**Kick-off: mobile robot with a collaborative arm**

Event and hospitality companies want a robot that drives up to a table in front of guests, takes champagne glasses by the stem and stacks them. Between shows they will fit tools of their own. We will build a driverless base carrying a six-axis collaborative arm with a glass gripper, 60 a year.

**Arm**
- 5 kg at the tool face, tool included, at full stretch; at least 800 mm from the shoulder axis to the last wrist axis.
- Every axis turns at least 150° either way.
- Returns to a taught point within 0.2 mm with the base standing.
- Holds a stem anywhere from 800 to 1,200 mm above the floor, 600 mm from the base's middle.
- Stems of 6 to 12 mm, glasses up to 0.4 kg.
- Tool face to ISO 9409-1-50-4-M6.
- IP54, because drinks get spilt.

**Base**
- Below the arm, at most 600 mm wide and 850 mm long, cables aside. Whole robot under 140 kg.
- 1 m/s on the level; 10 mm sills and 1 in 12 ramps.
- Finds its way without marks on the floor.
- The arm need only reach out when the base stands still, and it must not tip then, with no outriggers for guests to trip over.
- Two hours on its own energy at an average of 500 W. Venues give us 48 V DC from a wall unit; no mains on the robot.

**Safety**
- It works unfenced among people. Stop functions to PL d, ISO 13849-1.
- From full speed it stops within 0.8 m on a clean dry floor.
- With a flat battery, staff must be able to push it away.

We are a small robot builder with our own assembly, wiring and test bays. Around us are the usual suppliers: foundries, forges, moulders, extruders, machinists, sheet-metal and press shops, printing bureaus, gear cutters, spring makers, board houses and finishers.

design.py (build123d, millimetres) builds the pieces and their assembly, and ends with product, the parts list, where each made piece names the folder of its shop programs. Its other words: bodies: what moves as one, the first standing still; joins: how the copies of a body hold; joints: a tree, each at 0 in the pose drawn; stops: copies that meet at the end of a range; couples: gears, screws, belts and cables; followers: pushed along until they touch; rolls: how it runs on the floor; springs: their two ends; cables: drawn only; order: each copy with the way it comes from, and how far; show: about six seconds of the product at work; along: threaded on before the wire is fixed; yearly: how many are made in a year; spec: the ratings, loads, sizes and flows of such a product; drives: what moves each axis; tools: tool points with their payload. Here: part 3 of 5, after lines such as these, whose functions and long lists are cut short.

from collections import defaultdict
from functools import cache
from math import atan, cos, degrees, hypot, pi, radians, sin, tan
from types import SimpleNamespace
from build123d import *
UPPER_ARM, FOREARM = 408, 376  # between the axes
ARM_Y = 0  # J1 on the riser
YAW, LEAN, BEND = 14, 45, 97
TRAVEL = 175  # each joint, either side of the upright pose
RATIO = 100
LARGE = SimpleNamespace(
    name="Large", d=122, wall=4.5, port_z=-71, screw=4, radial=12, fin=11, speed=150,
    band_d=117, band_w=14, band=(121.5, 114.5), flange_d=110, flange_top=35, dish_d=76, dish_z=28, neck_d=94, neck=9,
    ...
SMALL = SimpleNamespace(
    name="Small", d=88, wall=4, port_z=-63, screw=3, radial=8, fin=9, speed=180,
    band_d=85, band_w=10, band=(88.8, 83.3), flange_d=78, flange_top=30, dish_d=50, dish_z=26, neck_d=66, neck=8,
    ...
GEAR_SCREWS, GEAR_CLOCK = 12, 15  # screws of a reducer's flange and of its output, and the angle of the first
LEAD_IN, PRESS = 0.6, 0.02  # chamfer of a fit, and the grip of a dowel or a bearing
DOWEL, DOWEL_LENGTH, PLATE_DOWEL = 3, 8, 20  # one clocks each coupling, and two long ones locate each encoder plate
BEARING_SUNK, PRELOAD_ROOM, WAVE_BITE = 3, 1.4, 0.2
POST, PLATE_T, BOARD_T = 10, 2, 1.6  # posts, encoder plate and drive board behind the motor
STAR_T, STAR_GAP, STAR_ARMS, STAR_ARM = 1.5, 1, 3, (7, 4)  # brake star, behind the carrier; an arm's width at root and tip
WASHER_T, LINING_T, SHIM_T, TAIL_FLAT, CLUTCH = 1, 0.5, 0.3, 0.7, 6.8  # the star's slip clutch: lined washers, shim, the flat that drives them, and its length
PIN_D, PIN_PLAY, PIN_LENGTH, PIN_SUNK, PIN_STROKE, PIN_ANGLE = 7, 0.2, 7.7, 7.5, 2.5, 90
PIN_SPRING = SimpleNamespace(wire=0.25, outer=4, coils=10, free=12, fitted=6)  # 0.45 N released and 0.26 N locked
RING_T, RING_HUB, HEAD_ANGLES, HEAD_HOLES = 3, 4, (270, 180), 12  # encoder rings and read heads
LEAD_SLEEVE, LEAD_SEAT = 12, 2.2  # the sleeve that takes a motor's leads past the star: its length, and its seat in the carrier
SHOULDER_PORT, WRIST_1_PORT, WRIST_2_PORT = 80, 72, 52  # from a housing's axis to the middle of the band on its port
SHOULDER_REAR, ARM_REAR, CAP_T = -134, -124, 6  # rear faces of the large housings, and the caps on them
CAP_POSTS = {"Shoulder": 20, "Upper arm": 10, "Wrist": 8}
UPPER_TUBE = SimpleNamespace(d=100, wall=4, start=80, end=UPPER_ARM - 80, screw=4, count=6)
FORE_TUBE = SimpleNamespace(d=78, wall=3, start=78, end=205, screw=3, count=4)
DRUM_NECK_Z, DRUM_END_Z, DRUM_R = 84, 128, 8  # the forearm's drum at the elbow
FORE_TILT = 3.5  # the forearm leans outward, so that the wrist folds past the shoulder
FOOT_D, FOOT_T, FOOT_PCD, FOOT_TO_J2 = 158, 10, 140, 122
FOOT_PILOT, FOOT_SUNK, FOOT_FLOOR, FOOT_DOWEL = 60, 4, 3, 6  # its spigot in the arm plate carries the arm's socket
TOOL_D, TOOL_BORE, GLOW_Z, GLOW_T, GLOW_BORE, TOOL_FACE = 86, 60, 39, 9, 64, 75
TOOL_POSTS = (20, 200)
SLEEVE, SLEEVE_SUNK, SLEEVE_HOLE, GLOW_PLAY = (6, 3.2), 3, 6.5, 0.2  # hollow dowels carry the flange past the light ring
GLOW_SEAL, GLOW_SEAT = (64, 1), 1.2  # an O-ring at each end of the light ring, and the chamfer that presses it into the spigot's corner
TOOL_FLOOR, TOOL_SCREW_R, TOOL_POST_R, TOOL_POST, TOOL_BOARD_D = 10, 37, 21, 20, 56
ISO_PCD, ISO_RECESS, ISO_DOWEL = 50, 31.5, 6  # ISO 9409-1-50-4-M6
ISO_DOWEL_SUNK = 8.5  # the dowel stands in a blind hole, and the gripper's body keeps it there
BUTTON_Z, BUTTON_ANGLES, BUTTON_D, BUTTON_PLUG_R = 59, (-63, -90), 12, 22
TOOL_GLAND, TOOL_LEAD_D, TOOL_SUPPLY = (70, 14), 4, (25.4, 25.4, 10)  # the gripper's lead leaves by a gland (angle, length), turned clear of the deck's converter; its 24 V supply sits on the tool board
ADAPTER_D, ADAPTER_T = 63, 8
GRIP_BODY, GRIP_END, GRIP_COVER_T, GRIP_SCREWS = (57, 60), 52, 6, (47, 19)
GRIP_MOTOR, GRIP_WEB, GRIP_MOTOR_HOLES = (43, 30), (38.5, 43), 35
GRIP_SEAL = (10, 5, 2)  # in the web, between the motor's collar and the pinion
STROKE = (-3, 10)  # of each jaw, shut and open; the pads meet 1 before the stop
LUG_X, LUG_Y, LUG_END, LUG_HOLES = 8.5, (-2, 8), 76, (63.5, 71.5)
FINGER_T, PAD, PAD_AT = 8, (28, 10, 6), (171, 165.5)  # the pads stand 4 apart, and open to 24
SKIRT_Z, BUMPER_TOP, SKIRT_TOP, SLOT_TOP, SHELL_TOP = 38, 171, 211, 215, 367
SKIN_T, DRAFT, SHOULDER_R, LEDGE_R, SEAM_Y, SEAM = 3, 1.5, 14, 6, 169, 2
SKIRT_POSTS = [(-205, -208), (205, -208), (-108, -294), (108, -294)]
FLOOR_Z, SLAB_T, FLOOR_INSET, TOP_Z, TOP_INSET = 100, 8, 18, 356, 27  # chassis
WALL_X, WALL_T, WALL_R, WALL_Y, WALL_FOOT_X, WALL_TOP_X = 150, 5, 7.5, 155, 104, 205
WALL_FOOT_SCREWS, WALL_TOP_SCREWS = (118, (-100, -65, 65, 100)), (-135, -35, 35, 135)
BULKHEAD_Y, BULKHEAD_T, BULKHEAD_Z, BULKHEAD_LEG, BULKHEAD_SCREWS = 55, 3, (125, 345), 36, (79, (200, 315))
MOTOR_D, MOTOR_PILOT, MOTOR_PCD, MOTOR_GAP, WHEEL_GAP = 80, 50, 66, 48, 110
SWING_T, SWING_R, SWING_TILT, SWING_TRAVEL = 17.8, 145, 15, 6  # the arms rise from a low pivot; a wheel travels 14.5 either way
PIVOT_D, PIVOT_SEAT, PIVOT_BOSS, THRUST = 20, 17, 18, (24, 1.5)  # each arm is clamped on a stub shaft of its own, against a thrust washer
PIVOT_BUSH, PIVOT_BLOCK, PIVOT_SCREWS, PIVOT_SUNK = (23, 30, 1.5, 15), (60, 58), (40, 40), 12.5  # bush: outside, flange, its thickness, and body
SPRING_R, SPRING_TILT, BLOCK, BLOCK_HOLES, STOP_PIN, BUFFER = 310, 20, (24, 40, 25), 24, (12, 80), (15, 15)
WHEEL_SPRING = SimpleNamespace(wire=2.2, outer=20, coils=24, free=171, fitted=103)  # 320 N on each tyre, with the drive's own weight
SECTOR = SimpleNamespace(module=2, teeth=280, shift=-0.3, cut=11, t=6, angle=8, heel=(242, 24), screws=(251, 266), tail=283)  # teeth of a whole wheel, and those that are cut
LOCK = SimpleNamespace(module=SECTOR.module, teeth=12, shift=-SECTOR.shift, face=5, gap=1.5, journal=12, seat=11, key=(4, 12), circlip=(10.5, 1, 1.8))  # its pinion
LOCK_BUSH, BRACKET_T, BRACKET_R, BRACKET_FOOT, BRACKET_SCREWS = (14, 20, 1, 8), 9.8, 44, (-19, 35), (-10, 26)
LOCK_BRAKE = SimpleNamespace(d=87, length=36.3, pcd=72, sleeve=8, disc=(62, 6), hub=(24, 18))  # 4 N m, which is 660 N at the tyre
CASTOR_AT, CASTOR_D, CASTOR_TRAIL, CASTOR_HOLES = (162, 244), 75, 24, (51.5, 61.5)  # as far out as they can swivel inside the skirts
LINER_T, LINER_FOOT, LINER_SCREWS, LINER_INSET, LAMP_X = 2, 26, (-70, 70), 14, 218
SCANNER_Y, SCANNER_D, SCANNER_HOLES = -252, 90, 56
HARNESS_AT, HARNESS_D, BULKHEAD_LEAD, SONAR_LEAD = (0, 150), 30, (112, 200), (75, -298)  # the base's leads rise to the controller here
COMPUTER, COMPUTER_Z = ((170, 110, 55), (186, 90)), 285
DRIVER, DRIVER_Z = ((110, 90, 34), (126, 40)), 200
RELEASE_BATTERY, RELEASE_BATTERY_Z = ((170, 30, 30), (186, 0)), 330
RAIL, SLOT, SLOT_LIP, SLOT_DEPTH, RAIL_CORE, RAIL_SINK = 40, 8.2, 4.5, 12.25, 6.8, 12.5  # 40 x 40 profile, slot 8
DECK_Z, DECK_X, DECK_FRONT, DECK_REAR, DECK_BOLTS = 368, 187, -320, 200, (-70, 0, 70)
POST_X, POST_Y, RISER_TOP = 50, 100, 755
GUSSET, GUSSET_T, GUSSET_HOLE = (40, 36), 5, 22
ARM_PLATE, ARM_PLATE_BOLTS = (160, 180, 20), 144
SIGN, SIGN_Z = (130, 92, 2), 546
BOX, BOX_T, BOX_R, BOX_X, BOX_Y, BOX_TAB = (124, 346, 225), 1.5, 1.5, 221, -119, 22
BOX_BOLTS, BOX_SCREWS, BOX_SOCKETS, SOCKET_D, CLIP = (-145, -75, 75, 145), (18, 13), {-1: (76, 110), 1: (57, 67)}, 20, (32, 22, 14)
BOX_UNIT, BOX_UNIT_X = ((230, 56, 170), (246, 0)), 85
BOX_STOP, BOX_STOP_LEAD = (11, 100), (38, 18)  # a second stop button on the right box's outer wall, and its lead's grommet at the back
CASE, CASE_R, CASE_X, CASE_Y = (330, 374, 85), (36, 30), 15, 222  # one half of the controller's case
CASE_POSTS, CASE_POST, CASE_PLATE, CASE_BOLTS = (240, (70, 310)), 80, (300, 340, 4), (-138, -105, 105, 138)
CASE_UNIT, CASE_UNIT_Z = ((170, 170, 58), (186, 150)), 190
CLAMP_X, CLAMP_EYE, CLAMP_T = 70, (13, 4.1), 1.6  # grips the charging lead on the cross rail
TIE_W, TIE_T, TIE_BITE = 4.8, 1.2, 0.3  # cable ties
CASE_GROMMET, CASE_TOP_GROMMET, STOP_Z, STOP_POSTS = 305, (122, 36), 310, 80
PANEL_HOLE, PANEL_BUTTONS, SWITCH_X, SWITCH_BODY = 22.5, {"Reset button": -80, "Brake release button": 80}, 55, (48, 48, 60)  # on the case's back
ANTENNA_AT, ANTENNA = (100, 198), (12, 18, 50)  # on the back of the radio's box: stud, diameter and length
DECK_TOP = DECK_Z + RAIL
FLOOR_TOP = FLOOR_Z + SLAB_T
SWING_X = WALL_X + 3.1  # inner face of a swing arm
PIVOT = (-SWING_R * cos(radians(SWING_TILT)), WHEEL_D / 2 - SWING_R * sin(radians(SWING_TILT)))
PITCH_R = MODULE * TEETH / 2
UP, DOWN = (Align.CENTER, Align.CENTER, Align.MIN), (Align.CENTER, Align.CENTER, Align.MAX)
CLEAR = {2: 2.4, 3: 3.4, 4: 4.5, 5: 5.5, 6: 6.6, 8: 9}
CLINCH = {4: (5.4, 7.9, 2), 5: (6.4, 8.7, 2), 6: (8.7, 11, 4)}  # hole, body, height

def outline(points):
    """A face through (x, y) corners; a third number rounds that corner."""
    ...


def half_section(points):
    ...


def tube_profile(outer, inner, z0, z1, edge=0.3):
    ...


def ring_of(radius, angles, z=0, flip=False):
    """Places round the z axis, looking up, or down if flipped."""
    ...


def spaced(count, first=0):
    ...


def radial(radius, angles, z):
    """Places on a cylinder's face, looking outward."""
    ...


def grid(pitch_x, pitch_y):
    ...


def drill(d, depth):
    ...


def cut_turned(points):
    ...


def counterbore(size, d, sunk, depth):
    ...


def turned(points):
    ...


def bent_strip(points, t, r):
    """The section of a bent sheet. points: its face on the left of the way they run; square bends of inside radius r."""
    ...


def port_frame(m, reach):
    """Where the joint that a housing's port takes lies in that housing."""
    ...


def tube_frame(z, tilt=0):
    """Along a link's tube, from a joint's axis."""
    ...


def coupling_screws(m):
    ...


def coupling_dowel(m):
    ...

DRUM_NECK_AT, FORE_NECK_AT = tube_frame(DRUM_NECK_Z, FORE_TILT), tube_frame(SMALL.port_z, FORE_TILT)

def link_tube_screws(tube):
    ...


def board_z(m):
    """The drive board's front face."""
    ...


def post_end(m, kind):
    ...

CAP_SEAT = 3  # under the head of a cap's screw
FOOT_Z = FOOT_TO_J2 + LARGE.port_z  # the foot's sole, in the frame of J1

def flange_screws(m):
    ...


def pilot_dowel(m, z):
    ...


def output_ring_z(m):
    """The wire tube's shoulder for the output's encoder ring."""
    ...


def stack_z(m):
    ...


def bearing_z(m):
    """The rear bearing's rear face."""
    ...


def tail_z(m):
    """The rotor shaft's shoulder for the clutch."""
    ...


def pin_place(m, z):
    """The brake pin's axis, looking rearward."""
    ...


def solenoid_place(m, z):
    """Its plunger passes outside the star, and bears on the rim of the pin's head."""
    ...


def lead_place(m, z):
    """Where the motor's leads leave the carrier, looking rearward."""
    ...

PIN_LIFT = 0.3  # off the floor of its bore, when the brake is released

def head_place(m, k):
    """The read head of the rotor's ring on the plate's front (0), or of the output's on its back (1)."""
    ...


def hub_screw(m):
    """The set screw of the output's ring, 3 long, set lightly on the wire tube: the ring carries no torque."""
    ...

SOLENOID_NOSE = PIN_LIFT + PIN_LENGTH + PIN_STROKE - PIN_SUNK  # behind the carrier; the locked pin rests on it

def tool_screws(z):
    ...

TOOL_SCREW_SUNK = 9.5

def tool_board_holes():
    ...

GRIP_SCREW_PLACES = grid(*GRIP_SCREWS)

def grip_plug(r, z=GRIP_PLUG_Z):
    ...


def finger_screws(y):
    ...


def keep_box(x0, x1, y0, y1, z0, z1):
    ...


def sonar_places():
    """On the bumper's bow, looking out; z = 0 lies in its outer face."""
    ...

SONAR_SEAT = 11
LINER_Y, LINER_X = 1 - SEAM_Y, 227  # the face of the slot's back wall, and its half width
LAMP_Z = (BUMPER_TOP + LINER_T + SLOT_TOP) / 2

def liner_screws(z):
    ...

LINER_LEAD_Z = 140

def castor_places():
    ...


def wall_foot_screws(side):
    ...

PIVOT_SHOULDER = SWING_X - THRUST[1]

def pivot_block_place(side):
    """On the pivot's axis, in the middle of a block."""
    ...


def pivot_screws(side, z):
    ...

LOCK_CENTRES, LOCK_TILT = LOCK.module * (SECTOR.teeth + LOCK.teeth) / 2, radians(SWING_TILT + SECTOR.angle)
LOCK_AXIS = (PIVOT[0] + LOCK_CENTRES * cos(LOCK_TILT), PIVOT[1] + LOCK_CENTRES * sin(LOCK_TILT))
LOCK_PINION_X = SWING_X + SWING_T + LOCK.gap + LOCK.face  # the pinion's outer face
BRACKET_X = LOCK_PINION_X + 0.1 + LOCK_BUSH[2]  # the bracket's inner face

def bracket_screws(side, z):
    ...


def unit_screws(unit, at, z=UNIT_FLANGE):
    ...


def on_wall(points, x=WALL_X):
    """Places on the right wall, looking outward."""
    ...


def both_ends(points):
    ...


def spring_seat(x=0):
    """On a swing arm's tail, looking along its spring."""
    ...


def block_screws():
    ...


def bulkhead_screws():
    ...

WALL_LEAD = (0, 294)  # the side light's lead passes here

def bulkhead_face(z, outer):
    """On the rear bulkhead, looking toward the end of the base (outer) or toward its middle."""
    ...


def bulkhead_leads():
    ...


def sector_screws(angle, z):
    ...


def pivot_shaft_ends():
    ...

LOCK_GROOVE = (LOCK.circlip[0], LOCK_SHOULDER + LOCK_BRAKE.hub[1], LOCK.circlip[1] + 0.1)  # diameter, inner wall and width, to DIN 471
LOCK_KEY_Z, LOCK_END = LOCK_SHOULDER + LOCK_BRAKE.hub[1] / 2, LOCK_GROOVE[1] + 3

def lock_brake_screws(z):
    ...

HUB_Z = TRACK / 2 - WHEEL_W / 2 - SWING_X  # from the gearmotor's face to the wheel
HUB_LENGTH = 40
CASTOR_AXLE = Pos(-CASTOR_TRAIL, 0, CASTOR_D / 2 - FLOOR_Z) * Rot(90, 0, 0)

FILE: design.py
# ================================================================ riser
def rail_outline():
    """40 x 40 profile with four 8 mm slots."""
    half, lip, floor = RAIL / 2, RAIL / 2 - SLOT_LIP, RAIL / 2 - SLOT_DEPTH
    flank = [(SLOT / 2, half, 0.5), (SLOT / 2, lip, 0.5), (10, lip, 0.5), (10, lip - 3, 0.5), (5.2, floor, 0.5)]
    side = [(half, half, 2.5), *flank, *[(-x, y, r) for x, y, r in flank[::-1]]]
    return [(x * c - y * s, x * s + y * c, r) for c, s in ((1, 0), (0, 1), (-1, 0), (0, -1)) for x, y, r in side]


RAIL_VOIDS = [(x, y, 5.5) for x, y in grid(30, 30)] + [(0, 0, RAIL_CORE)]


@cache
def rail_section():
    with BuildSketch() as section:
        add(outline(rail_outline()))
        for x, y, d in RAIL_VOIDS:
            with Locations((x, y)):
                Circle(d / 2, mode=Mode.SUBTRACT)
    return section.sketch


RAIL_THREAD = 22
LOOKS = {"+Z": Rot(0, 0, 0), "-Z": Rot(180, 0, 0), "+Y": Rot(-90, 0, 0), "-Y": Rot(90, 0, 0)}
# Each rail lies along x about its middle: length, whether its ends are tapped M8, and its sunk holes (screw, side, places)
SIDE_RAIL_Y = (DECK_FRONT + DECK_REAR + RAIL) / 2
TOP_RAIL_Y, POST_LENGTH = (DECK_FRONT + POST_Y) / 2, RISER_TOP - RAIL - DECK_TOP
RAILS = {
    "Front rail": (2 * DECK_X + RAIL, False, [(8, "-Y", (-DECK_X, DECK_X)), (8, "-Z", (-POST_X, POST_X))]),
    "Side rail": (DECK_REAR - DECK_FRONT, True, [(6, "+Z", [y - SIDE_RAIL_Y for y in DECK_BOLTS]),
                                                 *[(8, side, (POST_Y - SIDE_RAIL_Y, DECK_REAR - SIDE_RAIL_Y)) for side in ("+Y", "-Y")]]),
    "Cross rail": (2 * DECK_X - RAIL, True, [(8, "-Z", (-POST_X, POST_X))]),
    "Post": (POST_LENGTH, True, []),
    "Top rail": (POST_Y - DECK_FRONT + RAIL, False, [(8, "+Z", (DECK_FRONT - TOP_RAIL_Y, POST_Y - TOP_RAIL_Y))])}
SINK_D = {6: 11, 8: 14}


def rail_holes(side, places, depth=0):
    return [Pos(x, 0) * LOOKS[side] * Pos(0, 0, RAIL / 2 - depth) for x in places]


def rail(name):
    length, tapped, holes = RAILS[name]
    with BuildPart() as piece:
        extrude(Plane.YZ * rail_section(), amount=length / 2, both=True)
        if tapped:
            with Locations(*radial(length / 2, (0, 180), 0)):
                drill(8, RAIL_THREAD)
        for size, side, places in holes:
            with Locations(*rail_holes(side, places)):
                counterbore(size, SINK_D[size], RAIL_SINK, RAIL)
    return piece.part


def make_front_rail():
    return rail("Front rail")


def make_side_rail():
    return rail("Side rail")


def make_cross_rail():
    return rail("Cross rail")


def make_post():
    return rail("Post")


def make_top_rail():
    return rail("Top rail")


def make_deck_spacer():
    t = DECK_Z - TOP_Z - SLAB_T
    with BuildPart() as spacer:
        with BuildSketch():
            RectangleRounded(RAIL, 2 * WALL_Y, 4)
            with Locations(*[(0, y) for y in DECK_BOLTS]):
                Circle(CLEAR[6] / 2, mode=Mode.SUBTRACT)
        extrude(amount=t)
    return spacer.part


def gusset_screws():
    return [Pos(GUSSET_HOLE, 0, GUSSET_T), Pos(GUSSET_T, 0, GUSSET_HOLE) * Rot(0, 90, 0)]


def make_gusset():
    leg, width = GUSSET
    with BuildPart() as gusset:
        extrude(Plane.XZ * outline([(0, 0), (leg, 0), (leg, GUSSET_T), (GUSSET_T, leg), (0, leg)]), amount=width / 2, both=True)
        with Locations((GUSSET_T, 0, GUSSET_T)):
            Box(leg, width - 7, leg, align=(Align.MIN, Align.CENTER, Align.MIN), mode=Mode.SUBTRACT)
        with Locations(*gusset_screws()):
            drill(CLEAR[6], GUSSET_T)
    return gusset.part


def make_hammer_nut():
    """Its shoulders lie on z = 0, under the lips of a slot that runs along x."""
    with BuildPart() as nut:
        extrude(Plane.YZ * outline([(-9.5, 0), (-9.5, -2.5), (-7, -5), (7, -5), (9.5, -2.5), (9.5, 0), (3.9, 0), (3.9, 2.2), (-3.9, 2.2), (-3.9, 0)]), amount=3.9, both=True)
        Hole(3)
    return nut.part


ARM_PLATE_SUNK = 11


def make_arm_plate():
    t = ARM_PLATE[2]
    with BuildPart() as plate:
        with BuildSketch():
            RectangleRounded(*ARM_PLATE[:2], 8)
        extrude(amount=t)
        cut_turned([(0, 0), (FOOT_PILOT / 2, 0), (FOOT_PILOT / 2, t - LEAD_IN), (FOOT_PILOT / 2 + LEAD_IN, t), (0, t)])
        with Locations((FOOT_PCD / 2, 0, t)):
            drill(FOOT_DOWEL - PRESS, t)
        with Locations(*ring_of(FOOT_PCD / 2, spaced(4, 45), t)):
            drill(8, t)
        with Locations(*[(x, y, t) for x, y in grid(2 * POST_X, ARM_PLATE_BOLTS)]):
            counterbore(6, SINK_D[6], ARM_PLATE_SUNK, t)
    return plate.part


def make_cable_clamp():
    """A P-clip for a 5 mm lead that runs along x."""
    with BuildPart() as clamp:
        with BuildSketch(Plane.YZ):
            add(outline([(-7, 0), (CLAMP_EYE[0], 0), (CLAMP_EYE[0], CLAMP_T), (-7, CLAMP_T)]))
            with Locations(CLAMP_EYE):
                Circle(CLAMP_EYE[1] - 0.01)
                Circle(2.5, mode=Mode.SUBTRACT)
        extrude(amount=6.5, both=True)
        Hole(CLEAR[6] / 2)
    return clamp.part


def bundle_tie(d, tail):
    """Drawn tight round leads that run along z, with its head and what is left of its tail."""
    r = d / 2 - TIE_BITE
    with BuildPart() as tie:
        Cylinder(r + TIE_T, TIE_W)
        Hole(r)
        with Locations((r + 0.5, 0)):
            Box(5, 6, TIE_W + 2, align=(Align.MIN, Align.CENTER, Align.CENTER))
            Box(5 + tail, TIE_T, TIE_W, align=(Align.MIN, Align.CENTER, Align.CENTER))
    return tie.part


def make_sign_plate():
    with BuildPart() as sign:
        with BuildSketch():
            RectangleRounded(*SIGN[:2], 2)
        extrude(amount=SIGN[2])
    return sign.part


# A box stands on z = 0 with its outer wall at x = 0.
def box_screws(z):
    return [Pos(BOX[0] / 2 + x, y, z) for x, y in grid(BOX_SCREWS[0], BOX[1] - 2 * BOX_SCREWS[1])]


def box_bolts(z):
    return [Pos(BOX_X - DECK_X, y, z) for y in BOX_BOLTS]


def box_socket(end):
    return Pos(BOX_SOCKETS[end][0], end * BOX[1] / 2, BOX_SOCKETS[end][1]) * Rot(-90 * end, 0, 0)


BOX_UNIT_AT = Pos(BOX_UNIT_X, 0, BOX_T) * Rot(0, 0, 90)


def box_shell():
    t, relief = BOX_T, 3 * BOX_T
    x, y, top = BOX[0] - t - BOX_R, BOX[1] / 2 - t, BOX[2] - t  # the ends stop short of the lid's bend
    with BuildPart() as box:
        extrude(Plane.XY.offset(relief) * bent_strip([(x, y), (t, y), (t, -y), (x, -y)], t, BOX_R), amount=top - 2 * relief)
        extrude(Plane.XZ * bent_strip([(t, top), (t, t), (x, t)], t, BOX_R), amount=BOX[1] / 2 - relief, both=True)
        for turn, start in ((Rot(0, 0, 0), relief), (Rot(0, 0, 180), -x)):  # the ends, with the tabs that take the lid's screws
            extrude(turn * Plane.YZ.offset(start).location * bent_strip([(y, 0), (y, top - t), (y + t - BOX_TAB, top - t)], t, BOX_R),
                    amount=x - relief, dir=(turn * Pos(1, 0)).position)
        with Locations(*box_screws(top), *unit_screws(BOX_UNIT, BOX_UNIT_AT, 0)):
            drill(CLINCH[4][0], t)
        with Locations(*box_bolts(t)):
            drill(CLEAR[6], t)
        with Locations(box_socket(-1), box_socket(1)):
            drill(SOCKET_D + 0.2, t)
    return box.part


BOX_STOP_AT = Pos(0, *BOX_STOP) * Rot(0, -90, 0)
BOX_STOP_LEAD_AT = Pos(BOX_STOP_LEAD[0], -BOX[1] / 2, BOX_STOP_LEAD[1]) * Rot(90, 0, 0)


def make_box_body():
    with BuildPart() as box:
        add(box_shell())
        for d, at in ((PANEL_HOLE, BOX_STOP_AT), (12, BOX_STOP_LEAD_AT)):
            with Locations(at):
                drill(d, BOX_T)
    return box.part


ANTENNA_PLACE = Pos(ANTENNA_AT[0], BOX[1] / 2, ANTENNA_AT[1]) * Rot(-90, 0, 0)


def make_radio_box_body():
    with BuildPart() as box:
        add(box_shell())
        with Locations(ANTENNA_PLACE):
            drill(ANTENNA[0] + 0.3, BOX_T)
    return box.part


def make_antenna():
    """z = 0 lies on the panel."""
    stud, d, length = ANTENNA
    return turned([(0, -10), (stud / 2, -10, 0.5), (stud / 2, 0), (d / 2, 0), (d / 2, 8), (d / 2 - 3, length, 2), (0, length)])


def make_antenna_nut():
    return hex_nut(ANTENNA[0], 17, 4)


def make_box_lid():
    x, z = BOX[0] - BOX_T, BOX[2] - BOX_T
    with BuildPart() as lid:
        extrude(Plane.XZ * bent_strip([(x, 1), (x, z), (0, z)], BOX_T, BOX_R), amount=BOX[1] / 2, both=True)
        with Locations(*box_screws(BOX[2])):
            drill(CLEAR[4], BOX_T)
    return lid.part


def make_lid_clip():
    """Lies on the lid's edge at y = 0, and hangs down over the box's end."""
    width, reach, drop = CLIP
    with BuildPart() as clip:
        extrude(Plane.YZ * bent_strip([(BOX_R, -drop), (BOX_R, 0), (-reach, 0)], BOX_T, BOX_R), amount=width / 2, both=True)
        with Locations(*[(x, -BOX_SCREWS[1], BOX_T) for x, _ in grid(BOX_SCREWS[0], 0)]):
            drill(CLEAR[4], BOX_T)
    return clip.part


def make_panel_socket():
    """z = 0 lies on the panel; its nut is behind."""
    r = SOCKET_D / 2
    return turned([(0, -12), (r, -12, 0.5), (r, 0), (r + 4, 0), (r + 4, 2.5, 0.5), (r, 2.5), (r, 9), (r - 2, 9), (r - 2, 1), (0, 1)])


def make_panel_plug():
    r = SOCKET_D / 2
    return turned([(0, 1), (r - 2.05, 1, 0.5), (r - 2.05, 9), (r, 9), (r, 4), (r + 2, 4, 0.5), (r + 2, 19, 1), (r - 1, 19), (r - 2, 33), (5, 36), (0, 36)])


def make_socket_nut():
    return hex_nut(SOCKET_D, 25, 4)


def case_body(wall=0, rim=0.5, bottom=-60):
    """The solid under one half of the controller's case: x across, y up, z away from the seam."""
    half, top = CASE[0] / 2 - wall - (rim - 0.5) * tan(radians(DRAFT)), CASE[1] - wall - (rim - 0.5) * tan(radians(DRAFT))
    r = CASE_R[0] - wall
    with BuildPart() as body:
        extrude(Plane.XY.offset(rim) * outline([(-half, bottom, r), (half, bottom, r), (half, top, r), (-half, top, r)]), amount=CASE[2] - wall - rim, taper=DRAFT)
        fillet(body.faces().sort_by(Axis.Z)[-1].edges(), CASE_R[1] - wall)
    return body.part


def case_posts(z):
    return [Pos(x, y, z) for x, _ in grid(CASE_POSTS[0], 0) for y in CASE_POSTS[1]]


def stop_posts(z):
    """Either side of the stop button: they take a slap into the plate."""
    return [Pos(x, STOP_Z, z) for x, _ in grid(STOP_POSTS, 0)]


def case_top_grommet():
    x, z = CASE_TOP_GROMMET
    return Pos(x, CASE[1] - (z - 0.5) * tan(radians(DRAFT)), z) * Rot(DRAFT - 90, 0, 0)


def case_half():
    with BuildPart() as half:
        add(case_body())
        add(case_body(SKIN_T, -2), mode=Mode.SUBTRACT)
        keep_box(-200, 200, 1, 400, 0, 100)
        with Locations(*case_posts(CASE[2])):
            drill(5, SKIN_T)
    return half.part


def make_case_front():
    with BuildPart() as half:
        add(case_half())
        with Locations((0, CASE_GROMMET, CASE[2]), case_top_grommet() * Pos(0, 0, 1)):
            drill(20, SKIN_T + 3)
    return half.part


def panel_places():
    """The operator's panel, on the rear half."""
    places = {"Emergency stop": (0, STOP_Z), **{name: (x, STOP_Z) for name, x in PANEL_BUTTONS.items()}, "Main switch": (-SWITCH_X, CASE_LEAD_Z)}
    return {name: Pos(*at, CASE[2]) for name, at in places.items()}


def make_case_rear():
    with BuildPart() as half:
        add(case_half())
        with Locations(*panel_places().values()):
            drill(PANEL_HOLE, SKIN_T)
        with Locations(*stop_posts(CASE[2])):
            drill(5, SKIN_T)
    return half.part


def case_face(z, rear):
    return Pos(0, (rear - 0.5) * CASE_PLATE[2], z) * Rot(-90 if rear else 90, 0, 0)

def case_bolts(z):
    return [Pos(x, DECK_REAR - CASE_Y, z) for x in CASE_BOLTS]


def case_leads():
    return [case_face(STOP_Z, 0), case_face(CASE_LEAD_Z, 0), Pos(SWITCH_X, 0) * case_face(CASE_LEAD_Z, 0)]


def make_controller_plate():
    width, height, t = CASE_PLATE
    with BuildPart() as plate:
        extrude(Plane.YZ * bent_strip([(DECK_REAR - CASE_Y - 16, t), (-t / 2, t), (-t / 2, height)], t, 5), amount=width / 2, both=True)
        with Locations(*case_bolts(t)):
            drill(CLEAR[6], t)
        with Locations(*[case_face(0, 0) * p for p in case_posts(0) + stop_posts(0)], *unit_screws(CASE_UNIT, case_face(CASE_UNIT_Z, 0), 0)):
            drill(CLEAR[4], t)
        with Locations(*case_leads()):
            drill(HARNESS_D, t)
    return plate.part


CASE_LEAD_Z = 50


def make_stop_button():
    """z = 0 lies on the panel."""
    return turned([(0, -45), (10.5, -45), (10.5, -12), (11, -12), (11, 0), (15, 0), (15, 9, 1), (9, 9), (9, 16), (20, 16), (20, 24, 3), (12, 28), (0, 29)])


def make_stop_nut():
    return hex_nut(22, 27, 5)


def make_push_button():
    """z = 0 lies on the panel."""
    return turned([(0, -45), (10.5, -45), (10.5, -12), (11, -12), (11, 0), (14.5, 0), (14.5, 11, 1), (12, 11), (12, 10), (0, 10)])


def make_main_switch():
    """z = 0 lies on the panel's inner face; the neck passes through it, and the grip can be locked off."""
    with BuildPart() as switch:
        Box(*SWITCH_BODY, align=DOWN)
        revolve(half_section([(0, 0), (11, 0), (11, 10, 0.5), (0, 10)]), Axis.Z)
        Box(7, 19, 28, align=UP)
    return switch.part


GROMMETS = {12: (6, 14), 20: (14, 22.5), 30: (24, 34)}  # hole: bore and rim


def grommet(hole, panel):
    """z = 0 is the panel's outer face."""
    r, bore, rim = [d / 2 for d in (hole, *GROMMETS[hole])]
    return turned([(bore, 2, 0.5), (rim, 2, 1), (rim, 0), (r, 0), (r, -panel), (rim, -panel), (rim, -panel - 2, 1), (bore, -panel - 2, 0.5)])


# ================================================================ standard parts
SCREW_KINDS = {"Cap screw": "ISO4762", "Button screw": "ISO7380", "Countersunk screw": "ISO10642", "Painted screw": "ISO10642", "Set screw": "ISO4026"}
HEADS = {"ISO4762": {2: (3.8, 2, 1.5), 3: (5.5, 3, 2.5), 4: (7, 4, 3), 5: (8.5, 5, 4), 6: (10, 6, 5), 8: (13, 8, 6)},
         "ISO7380": {3: (5.7, 1.65, 2), 4: (7.6, 2.2, 2.5), 5: (9.5, 2.75, 3), 6: (10.5, 3.3, 4), 8: (14, 4.4, 5)},
         "ISO10642": {3: (6.72, 1.86, 2), 4: (8.96, 2.48, 2.5), 5: (11.2, 3.1, 3), 6: (13.44, 3.72, 4)}}  # diameter, height, key


def hex_socket(key, z, depth):
    extrude(Plane.XY.offset(z) * hexagon(key), amount=-depth, mode=Mode.SUBTRACT)


def hexagon(across):
    return outline([(across / 3 ** 0.5 * cos(radians(a)), across / 3 ** 0.5 * sin(radians(a))) for a in spaced(6)])


def screw(kind, d, length):
    head, high, key = HEADS[kind][d]
    tip = [(0, -length), (d / 2, -length, min(0.12 * d, 0.6))]
    top = {"ISO4762": [(d / 2, 0), (head / 2, 0), (head / 2, high, 0.1 * d), (0, high)],
           "ISO7380": [(d / 2, 0), (head / 2, 0), (head / 2, 0.15 * high), (0.45 * head, 0.42 * high), (0.36 * head, 0.75 * high), (0.22 * head, high), (0, high)],
           "ISO10642": [(d / 2, -high), (head / 2, 0), (0, 0)]}[kind]
    with BuildPart() as piece:
        revolve(half_section(tip + top), Axis.Z)
        hex_socket(key, top[-1][1], 0.55 * high)
    return piece.part


def set_screw(d, length):
    with BuildPart() as piece:
        revolve(half_section([(0, -length), (d / 2, -length, 0.3), (d / 2, 0), (0, 0)]), Axis.Z)
        hex_socket(d / 2, 0, 0.4 * length)
    return piece.part


def hex_nut(d, across, height):
    with BuildPart() as nut:
        extrude(hexagon(across), amount=height)
        Hole(d / 2)
    return nut.part


def make_wheel_washer():
    return turned(tube_profile(24, 8.4, 0, 2, 0.2))


def clinch_nut(d):
    hole, body, height = CLINCH[d]
    return turned([(d / 2, -0.9), (hole / 2, -0.9), (hole / 2, 0), (body / 2, 0), (body / 2, height), (d / 2, height)])


def dowel(d, length):
    return turned([(0, 0), (d / 2, 0, 0.1 * d), (d / 2, length, 0.1 * d), (0, length)])


POST_SIZES = {3: (5.5, 6), 4: (7, 8), 5: (8, 8)}  # across flats, stud


def standoff(d, length, stud=True):
    """From z = 0 up; its stud points down, or it is tapped at both ends."""
    across, stud_length = POST_SIZES[d]
    with BuildPart() as post:
        extrude(hexagon(across), amount=length)
        with Locations((0, 0, length)):
            drill(d, 2 * d)
        if stud:
            Cylinder(d / 2, stud_length, align=DOWN)
        else:
            Cylinder(d / 2, 2 * d, align=UP, mode=Mode.SUBTRACT)
    return post.part


# ================================================================ where every copy lies, and the order of assembly
PLACES, BODIES = defaultdict(list), defaultdict(list)
JOINS, JOINTS, STOPS, COUPLES, FOLLOWERS, SPRINGS, DRIVES = [], [], [], [], [], [], []
HOME, FLIP, HALF_TURN = Location(), Rot(180, 0, 0), Rot(0, 0, 180)
OUT, BACK = (0, 0, 1), (0, 0, -1)


def point(at, *offset):
    return [round(v, 4) for v in (at * Pos(*offset or (0, 0, 0))).position]


def way(at, direction=OUT):
    return [round(v, 6) + 0 for v in (at * Pos(Vector(direction).normalized())).position - at.position]


class Bench:
    """A sub-assembly: the copies that go into it, step by step."""

    def __init__(self, name, body="base"):
        self.name, self.body, self.steps = name, body, []

    def lay(self, piece, at, body=None):
        PLACES[piece].append(at)
        copy = f"{piece}-{len(PLACES[piece])}"
        BODIES[body or self.body].append(copy)
        return copy

    def put(self, piece, *places, come=OUT, travel=40, body=None, **joins):
        """come: the way from a copy's place outward, in its own frame. Gives the first copy's name."""
        copies, ways = [self.lay(piece, at, body) for at in places], defaultdict(list)
        for copy, at in zip(copies, places):
            ways[tuple(way(at, come))].append(copy)
            JOINS.extend([copy, other, kind] for kind, other in joins.items())
        self.steps += [{"put": names, "from": list(direction), "travel": travel} for direction, names in ways.items()]
        return copies[0]

    def screws(self, piece, *places, body=None):
        return self.put(piece, *places, travel=int(piece.split("x")[-1]) + 10, body=body)

    def unit(self, at, parts, come=OUT, travel=40):
        """The parts of one bought unit: {piece: body}, or {piece: (body, place in the unit)}."""
        copies = [self.lay(piece, at * to[1], to[0]) if isinstance(to, tuple) else self.lay(piece, at, to) for piece, to in parts.items()]
        self.steps.append({"put": copies, "from": way(at, come), "travel": travel})
        return copies

    def stretch(self, piece, at, body=None):
        self.steps.append({"put": [self.lay(piece, at, body)], "in_place": "opened"})

    def mount(self, group, at=HOME, come=OUT, travel=60):
        self.steps += [{"group": group.name, "steps": group.steps}, {"put": ["@" + group.name], "from": way(at, come), "travel": travel}]

    def mount_along(self, group, *path):
        self.steps += [{"group": group.name, "steps": group.steps}, {"put": ["@" + group.name], "path": list(path)}]


def joint(name, kind, on, moves, at, axis=OUT, **more):
    JOINTS.append({"name": name, "type": kind, "on": on, "moves": moves, "at": point(at), "axis": way(at, axis), **more})


def stop(name, at, *between):
    STOPS.append({"joint": name, "at": at, "between": list(between)})


def spring(copy, size, at, foot, head):
    SPRINGS.append({"copy": copy, "from": [foot, point(at)], "to": [head, point(at, 0, 0, size.fitted)]})


# ---------------------------------------------------------------- the arm's frames: J is a joint's stator side, OUTPUT its flange
FOOT_AT = Pos(0, ARM_Y, RISER_TOP + ARM_PLATE[2] + FOOT_Z) * FLIP
FOOT_SOCKET_AT = FOOT_AT * Pos(0, 0, FOOT_Z + FOOT_SUNK)
PITCHED = 90 + LEAN - BEND
J, OUTPUT = {}, {1: FOOT_AT}
J[1] = FOOT_AT * Rot(0, 0, 180 - YAW)
OUTPUT[2] = J[1] * port_frame(LARGE, SHOULDER_PORT)
J[2] = OUTPUT[2] * Rot(0, 0, 180 + LEAN)
J[3] = J[2] * Pos(UPPER_ARM, 0, 0) * HALF_TURN
OUTPUT[3] = J[3] * Rot(0, 0, 180 - BEND)
J[4] = OUTPUT[3] * Pos(FOREARM, 0, DRUM_NECK_Z + FOREARM * tan(radians(FORE_TILT)) + SMALL.port_z) * Rot(0, 180, 0)
OUTPUT[4] = J[4] * Rot(0, 0, 180 + PITCHED)
J[5] = OUTPUT[4] * port_frame(SMALL, WRIST_1_PORT).inverse()
OUTPUT[5] = J[5] * Rot(0, 0, 90)
J[6] = OUTPUT[5] * port_frame(SMALL, WRIST_2_PORT).inverse()
OUTPUT[6] = J[6] * Rot(0, 0, 90)
GRIPPER_AT = OUTPUT[6] * Pos(0, 0, TOOL_FACE)
LINKS = ["base", "shoulder", "upper arm", "forearm", "wrist 1", "wrist 2", "tool"]
POSED = {1: YAW, 2: -LEAN, 3: -BEND, 4: PITCHED, 5: 90, 6: 0}
SIZE = {k: LARGE if k <= 3 else SMALL for k in J}
STATOR_LINK = {k: LINKS[k - (k > 2)] for k in J}  # J1 and J2 ride on the link that they move
OUTPUT_LINK = {k: LINKS[k - (k <= 2)] for k in J}
CAPS = {1: ("Shoulder", "Large cap", SHOULDER_REAR), **{k: ("Upper arm", "Large cap", ARM_REAR) for k in (2, 3)}, **{k: ("Wrist", "Wrist cap", 0) for k in (4, 5, 6)}}


def joint_core(k):
    """Reducer, motor and brake star, built on the bench."""
    m, at, fixed, spins, pin_body = SIZE[k], J[k], STATOR_LINK[k], f"J{k} rotor", f"J{k} brake pin"
    rotor, stator, core = Bench(spins, spins), Bench(f"J{k} stator", fixed), Bench(f"J{k} core", fixed)
    shaft = rotor.put(f"{m.name} rotor shaft", at)
    magnets = rotor.put(f"{m.name} motor rotor", at * Pos(0, 0, stack_z(m)), come=BACK, travel=50, glue=shaft)
    carrier = stator.put(f"{m.name} motor carrier", at)
    stator.put(f"Dowel {DOWEL}x{PLATE_DOWEL}", *[at * p for p in ring_of(m.post_r, m.dowels, m.carrier_z - POST - PLATE_T - 1)], come=BACK, travel=15, press=carrier)
    stator.put(f"{m.name} preload washer", at * Pos(0, 0, bearing_z(m) - PRELOAD_ROOM), travel=85)
    stack, _ = stator.unit(at * Pos(0, 0, stack_z(m)), {f"{m.name} motor stack": fixed, f"{m.name} motor windings": fixed}, travel=75)
    _, wave, flex = core.unit(at, {f"{m.name} reducer case": fixed, f"{m.name} reducer input": spins,
                                   f"{m.name} reducer output": (OUTPUT_LINK[k], at.inverse() * OUTPUT[k])})
    core.mount(rotor, at, BACK, 20)
    core.screws(f"Cap screw M3x{m.hub + 4}", *[at * p for p in ring_of(m.in_pcd / 2, spaced(6), m.in_z - m.hub, flip=True)], body=spins)
    _, inner = core.unit(at * Pos(0, 0, bearing_z(m)), {f"{m.name} bearing outer ring": fixed, f"{m.name} bearing inner ring": spins}, BACK, 30)
    JOINS.extend([[inner, shaft, "press"], [stack, carrier, "glue"]])
    core.mount(stator, at, BACK, 100)
    seat = at * pin_place(m, m.carrier_z + PIN_SUNK)
    spring(core.put("Brake spring", seat, travel=25), PIN_SPRING, seat, fixed, pin_body)
    pin = core.put("Brake pin", seat * Pos(0, 0, PIN_LIFT), travel=25, body=pin_body)

    def on_tail(bench, piece, behind, body=spins, come=BACK, **joins):
        return bench.put(f"{m.name} {piece}", at * Pos(0, 0, tail_z(m) - behind), come=come, travel=15, body=body, **joins)
    front, rear, plate = Bench(f"J{k} front clutch plate"), Bench(f"J{k} rear clutch plate"), WASHER_T + LINING_T
    on_tail(front, "clutch lining", plate, glue=on_tail(front, "clutch washer", WASHER_T))
    core.mount(front, at, BACK, 15)
    star = on_tail(core, "brake star", plate + STAR_T, f"J{k} brake star")
    lining = on_tail(rear, "clutch lining", plate + STAR_T + LINING_T, come=OUT, glue=on_tail(rear, "clutch washer", 2 * plate + STAR_T))
    core.mount(rear, at, BACK, 15)
    on_tail(core, "clutch shim", 2 * plate + STAR_T + SHIM_T)
    on_tail(core, "clutch spring", CLUTCH - m.circlip[1])
    core.stretch(f"{m.name} circlip", at * Pos(0, 0, tail_z(m) - CLUTCH), spins)
    on_tail(core, "rotor encoder ring", CLUTCH + RING_T, glue=shaft)
    joint(f"J{k}", "hinge", LINKS[k - 1], LINKS[k], at, OUT if k > 2 else BACK, range=[-TRAVEL - POSED[k], TRAVEL - POSED[k]])
    joint(spins, "hinge", fixed, spins, at)
    joint(f"J{k} clutch", "hinge", spins, f"J{k} brake star", at, holds_by=[lining, star])
    joint(pin_body, "slide", fixed, pin_body, seat, range=[-PIN_LIFT, PIN_STROKE])
    stop(pin_body, -PIN_LIFT, pin, carrier)
    COUPLES.append({"follows": spins, "drive": f"J{k}", "ratio": -RATIO, "between": [wave, flex], "unit": True})
    DRIVES.append({"joint": f"J{k}", "by": [stack, magnets], "rated": m.rated, "peak": m.peak, "speed": m.speed, "brake": True})
    return core, pin


def encoder_group(k, pin):
    m, at, fixed, pin_body, plunger_body = SIZE[k], J[k], STATOR_LINK[k], f"J{k} brake pin", f"J{k} plunger"
    group, nose = Bench(f"J{k} encoder plate", fixed), at * solenoid_place(m, m.carrier_z - SOLENOID_NOSE)
    plate = group.put(f"{m.name} encoder plate", at)
    group.put(f"{m.name} tube bush", at * Pos(0, 0, m.carrier_z - POST - PLATE_T) * FLIP, travel=15, press=plate)
    heads = [at * head_place(m, side) for side in (0, 1)]
    group.put("Encoder read head", *heads, travel=15)
    group.screws("Cap screw M2x4", *[head * Pos(0, y, 1.5) for head in heads for _, y in grid(0, HEAD_HOLES)])
    coil, plunger = group.unit(nose, {"Brake solenoid": fixed, "Solenoid plunger": plunger_body}, travel=25)
    joint(f"J{k} brake", "slide", fixed, plunger_body, nose, range=[0, PIN_STROKE])
    for end in (0, PIN_STROKE):
        stop(f"J{k} brake", end, plunger, coil)
    stop(pin_body, PIN_STROKE, pin, coil)
    FOLLOWERS.append({"joint": pin_body, "between": [pin, plunger], "toward": 1})
    DRIVES.append({"joint": f"J{k} brake", "by": [coil, plunger], "rated": 0.7, "peak": 1, "speed": 100})
    return group


def joint_posts(k, z):
    return [J[k] * p for p in ring_of(SIZE[k].post_r, SIZE[k].posts, z, flip=True)]


def joint_module(k, housing):
    """A whole joint in its housing, with the output flange and the board."""
    m, at, out, driven = SIZE[k], J[k], OUTPUT[k], OUTPUT_LINK[k]
    module, flange, hub = Bench(f"J{k} module", STATOR_LINK[k]), Bench(f"J{k} flange", driven), at * Pos(0, 0, output_ring_z(m))
    module.housing = module.put(housing, at)
    core, pin = joint_core(k)
    module.mount(core, at, OUT, 120)
    module.screws(f"Cap screw M{m.screw}x{4 * m.screw + 4}", *[at * p for p in ring_of(m.gear_pcd / 2, spaced(GEAR_SCREWS, GEAR_CLOCK), m.gear_t)])
    disc = flange.put(f"{m.name} output flange", out)
    flange.put(f"{m.name} wire tube", out, come=BACK, travel=20, press=disc)
    for place, come in ((coupling_dowel(m), OUT), (pilot_dowel(m, m.out_z), BACK)):
        flange.put(f"Dowel {DOWEL}x{DOWEL_LENGTH}", out * place * Pos(0, 0, -DOWEL_LENGTH / 2), come=come, travel=15, press=disc)
    module.mount(flange, at, OUT, 145)
    module.screws(f"Cap screw M{m.screw}x{2 * m.screw + 4}", *[out * p for p in flange_screws(m)], body=driven)
    module.put(f"{m.name} lead sleeve", at * lead_place(m, m.carrier_z + LEAD_SEAT), travel=80)
    module.put(f"Post M3x{POST}", *joint_posts(k, m.carrier_z), travel=80)
    module.mount(encoder_group(k, pin), at, BACK, 80)
    module.put(f"{m.name} output encoder ring", hub, come=BACK, travel=70, body=driven)
    module.put("Set screw M2.5x3", hub * hub_screw(m), travel=6, body=driven)
    module.put(f"Post M3x{POST}", *joint_posts(k, m.carrier_z - POST - PLATE_T), travel=70)
    module.put(f"{m.name} drive board", board_frame(k), travel=60)
    module.put(f"Post M3x{CAP_POSTS[CAPS[k][0]]}", *joint_posts(k, board_z(m) - BOARD_T), travel=60)
    return module


def close_joint(bench, k):
    """The cap goes on last, when the links are coupled and the wires are in their terminals."""
    kind, piece, z = CAPS[k]
    group, at = Bench(f"J{k} cap", STATOR_LINK[k]), J[k] * Pos(0, 0, z)
    group.put(piece + " gasket", at, travel=60, glue=group.put(piece, at))
    bench.mount(group, at, BACK, 40)
    bench.put("Cap screw M3x8", *joint_posts(k, post_end(SIZE[k], kind) - CAP_SEAT), travel=60, body=STATOR_LINK[k])


def board_frame(k):
    return J[k] * Pos(0, 0, board_z(SIZE[k])) * FLIP


def couple_on(bench, k):
    """The ring of screws that holds a link on an output flange, and the band over it."""
    m = SIZE[k]
    bench.screws(f"Countersunk screw M{m.screw}x{2 * m.screw + 4}", *[OUTPUT[k] * p for p in coupling_screws(m)], body=OUTPUT_LINK[k])
    bench.stretch(f"{m.name} band", OUTPUT[k], OUTPUT_LINK[k])


def upper_arm():
    link, along = Bench("upper arm", "upper arm"), J[2] * tube_frame(LARGE.port_z)
    tube = link.put("Upper arm tube", along)
    for k, come in ((2, BACK), (3, OUT)):
        module = joint_module(k, "Upper arm housing")
        link.mount(module, along, come, 40)
        JOINS.append([module.housing, tube, "glue"])
    link.screws("Countersunk screw M4x10", *[along * p for p in link_tube_screws(UPPER_TUBE)])
    return link


def forearm():
    link, along = Bench("forearm", "forearm"), OUTPUT[3] * DRUM_NECK_AT
    tube = link.put("Forearm tube", along)
    link.put("Elbow drum", OUTPUT[3], come=way(DRUM_NECK_AT, BACK), glue=tube)
    module = joint_module(4, "Forearm housing")
    link.mount(module, along, OUT, 40)
    JOINS.append([module.housing, tube, "glue"])
    link.screws("Painted screw M3x8", *[along * p for p in link_tube_screws(FORE_TUBE)])
    return link


TOOL_BOARD_AT = OUTPUT[6] * Pos(0, 0, TOOL_FACE - TOOL_FLOOR - TOOL_POST) * FLIP


def tool_head():
    head, at = Bench("tool head", "tool"), OUTPUT[6]
    head.put("Tool flange", at)
    head.put("Tool button", *[at * p for p in radial(TOOL_D / 2, BUTTON_ANGLES, BUTTON_Z)], travel=25)
    head.put("Tool gland", *[at * p for p in radial(TOOL_D / 2, TOOL_GLAND[:1], BUTTON_Z)], travel=25)
    head.put(f"Post M3x{TOOL_POST}", *[at * p for p in ring_of(TOOL_POST_R, TOOL_POSTS, TOOL_FACE - TOOL_FLOOR, flip=True)])
    board = Bench("tool board", "tool")
    board.put("Tool supply", TOOL_BOARD_AT, come=BACK, travel=20, glue=board.put("Tool board", TOOL_BOARD_AT))
    head.mount(board, TOOL_BOARD_AT)
    head.screws("Cap screw M3x6", *[TOOL_BOARD_AT * p for p in tool_board_holes()])
    head.put("Tool sleeve", *[at * p for p in tool_screws(GLOW_Z - SLEEVE_SUNK)], come=BACK, travel=20)
    head.put("Light ring seal", at * Pos(0, 0, GLOW_Z + GLOW_T - GLOW_SEAL[1] / 2), come=BACK)
    head.put("Light ring", at, come=BACK)
    head.put("Light ring seal", at * Pos(0, 0, GLOW_Z + GLOW_SEAL[1] / 2), come=BACK)
    head.put("Tool socket", at, come=BACK)
    head.screws("Cap screw M3x35", *[at * p for p in tool_screws(TOOL_FACE - TOOL_SCREW_SUNK)])
    return head


GRIP_SHUT, GRIP_OPEN = [degrees(end / PITCH_R) for end in STROKE]


def gripper():
    hand, at = Bench("gripper", "tool"), GRIPPER_AT
    body = hand.put("Gripper body", at)
    hand.put("Gripper seal", at * Pos(0, 0, GRIP_WEB[1] - GRIP_SEAL[2] - 0.2), travel=20, press=body)
    motor, shaft = hand.unit(at * Pos(0, 0, GRIP_WEB[0]), {"Gripper gearmotor": "tool", "Gripper motor shaft": "pinion"}, BACK, 55)
    hand.screws("Countersunk screw M3x10", *[at * Pos(0, y, GRIP_WEB[1]) for _, y in grid(0, GRIP_MOTOR_HOLES)])
    pinion = hand.put("Pinion", at, body="pinion", glue=shaft)
    sides = {"near jaw": at, "far jaw": at * HALF_TURN}
    jaws = {name: hand.put("Jaw", side, body=name) for name, side in sides.items()}
    cover = hand.put("Gripper cover", at)
    joint("grip", "hinge", "tool", "pinion", at, range=[GRIP_SHUT, GRIP_OPEN])
    for name, side in sides.items():
        joint(name, "slide", "tool", name, side, (0, 1, 0), range=list(STROKE))
        COUPLES.append({"follows": name, "drive": "grip", "ratio": radians(PITCH_R), "between": [jaws[name], pinion]})
        for end in STROKE:
            stop(name, end, jaws[name], cover)
    DRIVES.append({"joint": "grip", "by": [motor, shaft], "rated": 0.65, "peak": 1.2, "speed": 240})  # 60 N on a rack, and 22 N at its pad after the rib's friction
    return hand, sides


def fit_gripper(bench):
    at = GRIPPER_AT
    bench.put("Dowel 6x16", at * Pos(ISO_PCD / 2, 0, -ISO_DOWEL_SUNK), body="tool")
    bench.put("Gripper adapter", at, body="tool")
    bench.screws("Countersunk screw M6x16", *[at * p for p in ring_of(ISO_PCD / 2, spaced(4, 45), ADAPTER_T)], body="tool")
    hand, sides = gripper()
    bench.mount(hand, at, OUT, 20)
    bench.screws("Countersunk screw M4x55", *[at * Pos(x, y, GRIP_END + GRIP_COVER_T) for x, y in GRIP_SCREW_PLACES], body="tool")
    bench.put("Gripper plug", at * grip_plug(GRIP_MOTOR[0] / 2), travel=25, body="tool")
    for (name, side), s in zip(sides.items(), (1, -1)):
        blade = Bench(name + " finger", name)
        finger = blade.put("Finger", at * Pos(0, s * (LUG_Y[1] + FINGER_T / 2)) * Rot(90, 0, 0) * Pos(0, 0, -FINGER_T / 2))
        blade.put("Finger pad", at * Pos(PAD_AT[0], s * LUG_Y[1], PAD_AT[1] - PAD[1] / 2) * Rot(0, 0, 90 - 90 * s), come=(0, -1, 0), glue=finger)
        bench.mount(blade, side, (0, 1, 0), 40)
        bench.screws("Cap screw M3x16", *[side * p for p in finger_screws(LUG_Y[1] + FINGER_T)], body=name)


def whole_arm():
    arm = Bench("arm")
    arm.mount(joint_module(1, "Shoulder housing"))
    for k, link in ((2, upper_arm()), (3, forearm()), (4, joint_module(5, "Wrist 1 housing")),
                    (5, joint_module(6, "Wrist 2 housing")), (6, tool_head())):
        arm.mount(link, OUTPUT[k], BACK if k == 2 else OUT, 30)
        couple_on(arm, k)
    fit_gripper(arm)
    return arm


# ---------------------------------------------------------------- the base
SIDES = {"right": HOME, "left": HALF_TURN}
ENDS = {"front": HALF_TURN, "rear": HOME}  # of the bulkheads
AXLE_AT = {name: Pos(0, *PIVOT) * Rot(SWING_TILT, 0, 0) * Pos(0, SWING_R) * turn * on_wall([(0, 0)], SWING_X)[0] for name, turn in SIDES.items()}
WHEELS = []


def fit_castors(bench):
    for k, at in enumerate(castor_places(), 1):
        fork, wheel, trailing = f"castor fork {k}", f"castor wheel {k}", Rot(0, 0, -90)
        *_, tyre = bench.unit(at, {"Castor plate": "base", "Castor fork": (fork, trailing), "Castor wheel": (wheel, trailing * CASTOR_AXLE)}, BACK)
        bench.screws("Cap screw M8x10", *[at * Pos(x, y, -2.5) * FLIP for x, y in grid(*CASTOR_HOLES)])
        joint(f"castor {k}", "hinge", "base", fork, at)
        joint(wheel, "hinge", fork, wheel, at * trailing * CASTOR_AXLE)
        WHEELS.append([wheel, tyre])


def fit_walls(bench):
    for name, turn in SIDES.items():
        group = Bench(name + " wall")
        wall = group.put("Chassis wall", turn)
        group.put("Clinch nut M6", *[turn * Pos(x, y, FLOOR_TOP + WALL_T) for x, y in wall_foot_screws(1)], travel=15, press=wall)
        group.put("Clinch nut M6", *[turn * Pos(DECK_X, y, TOP_Z - WALL_T) * FLIP for y in DECK_BOLTS + WALL_TOP_SCREWS], travel=15, press=wall)
        group.put("Grommet 12x5", turn * on_wall([WALL_LEAD])[0], travel=15)
        bench.mount(group)
        bench.screws("Cap screw M6x20", *[turn * Pos(x, y, FLOOR_Z) * FLIP for x, y in wall_foot_screws(1)])


def fit_unit(bench, piece, unit, at, screw_name, travel=60, come=OUT):
    bench.put(piece, at, come=come, travel=travel)
    bench.screws(screw_name, *unit_screws(unit, at))


def fit_bulkheads(bench):
    for name, turn in ENDS.items():
        group, legs = Bench(name + " bulkhead"), WALL_X - WALL_T - BULKHEAD_T
        sheet = group.put("Bulkhead", turn)
        group.put("Clinch nut M5", *[turn * p for p in on_wall(bulkhead_screws(), -legs)], *[turn * p * FLIP for p in on_wall(bulkhead_screws(), legs)], travel=15, press=sheet)
        group.put("Grommet 30x3", *[turn * p for p in bulkhead_leads()], travel=15)
        units = [("Wheel driver", DRIVER, turn * bulkhead_face(DRIVER_Z, False)),
                 ("Navigation computer", COMPUTER, turn * bulkhead_face(COMPUTER_Z, True)) if name == "front" else
                 ("Release battery", RELEASE_BATTERY, bulkhead_face(RELEASE_BATTERY_Z, False))]
        group.put("Clinch nut M4", *[p * FLIP for _, unit, at in units for p in unit_screws(unit, at, -BULKHEAD_T)], travel=15, press=sheet)
        for piece, unit, at in units:
            fit_unit(group, piece, unit, at, "Cap screw M4x10")
        bench.mount(group, travel=250)
    bench.screws("Cap screw M5x12", *[turn * p for turn in SIDES.values() for p in on_wall(both_ends(bulkhead_screws()))])


def outward(s, x, y, z, along=(0, 1, 0)):
    """Looking out of the base on the side s."""
    return Plane((s * x, y, z), along, (s, 0, 0)).location


def fit_pivot(bench, name, s):
    group, at, shoulder, arm_body = Bench(name + " pivot"), pivot_block_place(s), outward(s, PIVOT_SHOULDER, *PIVOT), name + " swing arm"
    block = group.put("Pivot block", at)
    group.put("Pivot bush", *[at * p for p in radial(PIVOT_BLOCK[0] / 2, (0, 180), 0)], travel=25, press=block)
    group.put("Pivot shaft", shoulder, travel=80, body=arm_body)
    clamp_end(group, shoulder * pivot_shaft_ends()[1], arm_body)
    bench.mount(group, come=BACK)
    bench.screws("Cap screw M6x50", *[p * FLIP for p in pivot_screws(s, PIVOT[1] - PIVOT_BOSS + PIVOT_SUNK)])
    bench.put("Thrust washer", shoulder, travel=30, body=arm_body)
    # The floor sets this joint against the spring; the wheel hangs lower than drawn only where the castors lift the base.
    joint(name + " swing", "hinge", "base", arm_body, at, (1, 0, 0), range=[-SWING_TRAVEL, SWING_TRAVEL], holds_by="load")


def clamp_end(bench, at, body):
    """A washer and a screw in the end of a shaft."""
    bench.put("Wheel washer", at, body=body)
    bench.screws("Cap screw M8x16", at * Pos(0, 0, 2), body=body)


LOCK_LINE = (0, cos(LOCK_TILT), sin(LOCK_TILT))  # from the pivot to the lock's pinion


def fit_lock(bench, name, s, sector):
    """Without power the brake holds the swing arm where the floor has set it, and the base stands on six rigid wheels."""
    group, spins, face = Bench(name + " lock"), name + " lock pinion", BRACKET_X + BRACKET_T
    pinion_at, disc_at = [outward(s, x, *LOCK_AXIS, LOCK_LINE) * Rot(0, 0, 180 / LOCK.teeth) for x in (LOCK_PINION_X, face)]  # a gap looks at the sector
    brake_at = outward(s, face, *LOCK_AXIS, (0, s, 0))
    bracket = group.put("Lock bracket", on_wall([LOCK_AXIS], s * (BRACKET_X + BRACKET_T / 2) - BRACKET_T / 2)[0])
    group.put("Lock bush", outward(s, BRACKET_X, *LOCK_AXIS) * FLIP, travel=15, press=bracket)
    pinion = group.put("Lock pinion", pinion_at, come=BACK, body=spins)
    group.put("Lock key", pinion_at * Pos(0, 0, LOCK_KEY_Z), come=(1, 0, 0), travel=15, body=spins)
    brake, disc = group.unit(brake_at, {"Lock brake": "base", "Lock brake disc": (spins, brake_at.inverse() * disc_at)})
    group.screws("Cap screw M4x45", *[brake_at * p for p in lock_brake_screws(LOCK_BRAKE.length)])
    group.stretch("Lock circlip", pinion_at * Pos(0, 0, LOCK_GROOVE[1]), spins)
    bench.mount(group, brake_at, OUT, 60)
    bench.screws("Cap screw M5x16", *[p * FLIP for p in bracket_screws(s, FLOOR_Z)])
    joint(name + " lock", "hinge", "base", spins, pinion_at, (0, 0, s), holds_by=[brake, disc])
    COUPLES.append({"follows": name + " lock", "drive": name + " swing", "ratio": -SECTOR.teeth / LOCK.teeth, "between": [pinion, sector]})


def fit_drive(bench, name, s):
    """A swing arm with its gearmotor, spring, lock and wheel; s is the side, 1 on the right."""
    arm_body, wheel_body, axle_at, middle = name + " swing arm", name + " wheel", AXLE_AT[name], s * (SWING_X + SWING_T / 2)
    group, seat, sector_at = Bench(arm_body, arm_body), spring_seat(middle), outward(s, SWING_X + SWING_T, *PIVOT, LOCK_LINE)
    fit_pivot(bench, name, s)
    arm = group.put("Swing arm", on_wall([PIVOT], middle - SWING_T / 2)[0] * Rot(0, 0, SWING_TILT))
    motor, axle = group.unit(axle_at, {"Wheel gearmotor": arm_body, "Wheel axle": wheel_body}, BACK, 80)
    group.screws("Button screw M6x25", *[axle_at * p for p in ring_of(MOTOR_PCD / 2, spaced(4, 45), SWING_T)])
    buffer = group.put("Bump stop", seat, travel=20)
    sector = group.put("Lock sector", sector_at)
    group.screws("Countersunk screw M6x20", *[sector_at * p for p in sector_screws(0, SECTOR.t)])
    bench.mount(group, axle_at, OUT, 240)
    clamp_end(bench, sector_at, arm_body)
    stopper, block_at = Bench(name + " spring block"), seat * Pos(0, 0, WHEEL_SPRING.fitted)
    block = stopper.put("Spring block", block_at)
    pin = stopper.put("Dowel 12x80", block_at * Pos(0, 0, BLOCK[2] - STOP_PIN[1]), travel=90, press=block)
    spring(stopper.put("Wheel spring", seat, come=BACK, travel=70), WHEEL_SPRING, seat, arm_body, "base")
    bench.mount_along(stopper, [(BUFFER[1] + 1) * v for v in way(seat)], [s * 100, 0, 0])
    bench.screws("Cap screw M6x20", *[Pos(s * (WALL_X - WALL_T), y, z) * Rot(0, -90 * s, 0) for y, z in block_screws()])
    fit_lock(bench, name, s, sector)
    bench.put("Key", axle_at * Pos(0, 0, HUB_Z + HUB_LENGTH / 2), come=(1, 0, 0), travel=15, body=wheel_body)
    _, tyre = bench.unit(axle_at * Pos(0, 0, HUB_Z), {"Wheel hub": wheel_body, "Tyre": wheel_body}, travel=70)
    clamp_end(bench, axle_at * Pos(0, 0, HUB_Z + HUB_LENGTH), wheel_body)
    stop(name + " swing", SWING_TRAVEL, buffer, pin)
    stop(name + " swing", -SWING_TRAVEL, arm, "Floor plate-1")
    joint(wheel_body, "hinge", arm_body, wheel_body, axle_at, (0, 0, s))
    DRIVES.append({"joint": wheel_body, "by": [motor, axle], "rated": 15, "peak": 30, "speed": 720, "brake": True})
    WHEELS.insert(0, [wheel_body, tyre])


def fit_skirt(bench, group, turn, under, over):
    """An end's skirt on its four posts, pushed on from that end."""
    group.put(f"Pillar M5x{under - FLOOR_TOP}", *[turn * Pos(x, y, FLOOR_TOP) for x, y in SKIRT_POSTS], come=BACK, travel=80)
    group.screws("Button screw M5x12", *[turn * Pos(x, y, over) for x, y in SKIRT_POSTS])
    bench.mount(group, turn, (0, -1, 0), 200)
    bench.put("Cap screw M5x16", *[turn * Pos(x, y, FLOOR_Z) * FLIP for x, y in SKIRT_POSTS], travel=85)

def fit_front(bench):
    slot, bow = Bench("slot liner"), Bench("bumper")
    liner = slot.put("Slot liner", HOME)
    slot.put("Clinch nut M4", *liner_screws(FLOOR_TOP + LINER_T), travel=15, press=liner)
    slot.put("Slot light", *[Pos(s * LAMP_X, LINER_Y, LAMP_Z) * Rot(90, 0, 0) for s in (-1, 1)], glue=liner)
    slot.put("Grommet 30x2", Pos(0, LINER_Y, LINER_LEAD_Z) * Rot(90, 0, 0), travel=15)
    bench.mount(slot)
    bench.screws("Cap screw M4x12", *[p * FLIP for p in liner_screws(FLOOR_Z)])
    bumper = bow.put("Bumper", HOME)
    bezel = bow.put("Sonar bezel", HOME, come=(0, 1, 0), glue=bumper)
    bow.put("Sonar", *[p * Pos(0, 0, -SONAR_SEAT) for p in sonar_places()], come=BACK, travel=20, glue=bezel)
    bow.put("Slot floor", HOME)
    fit_skirt(bench, bow, HOME, BUMPER_TOP - SKIN_T, BUMPER_TOP + LINER_T)
    bench.put("Laser scanner", Pos(0, SCANNER_Y, FLOOR_TOP), travel=130)
    bench.screws("Cap screw M5x16", *[Pos(x, y + SCANNER_Y, FLOOR_Z) * FLIP for x, y in grid(SCANNER_HOLES, SCANNER_HOLES)])
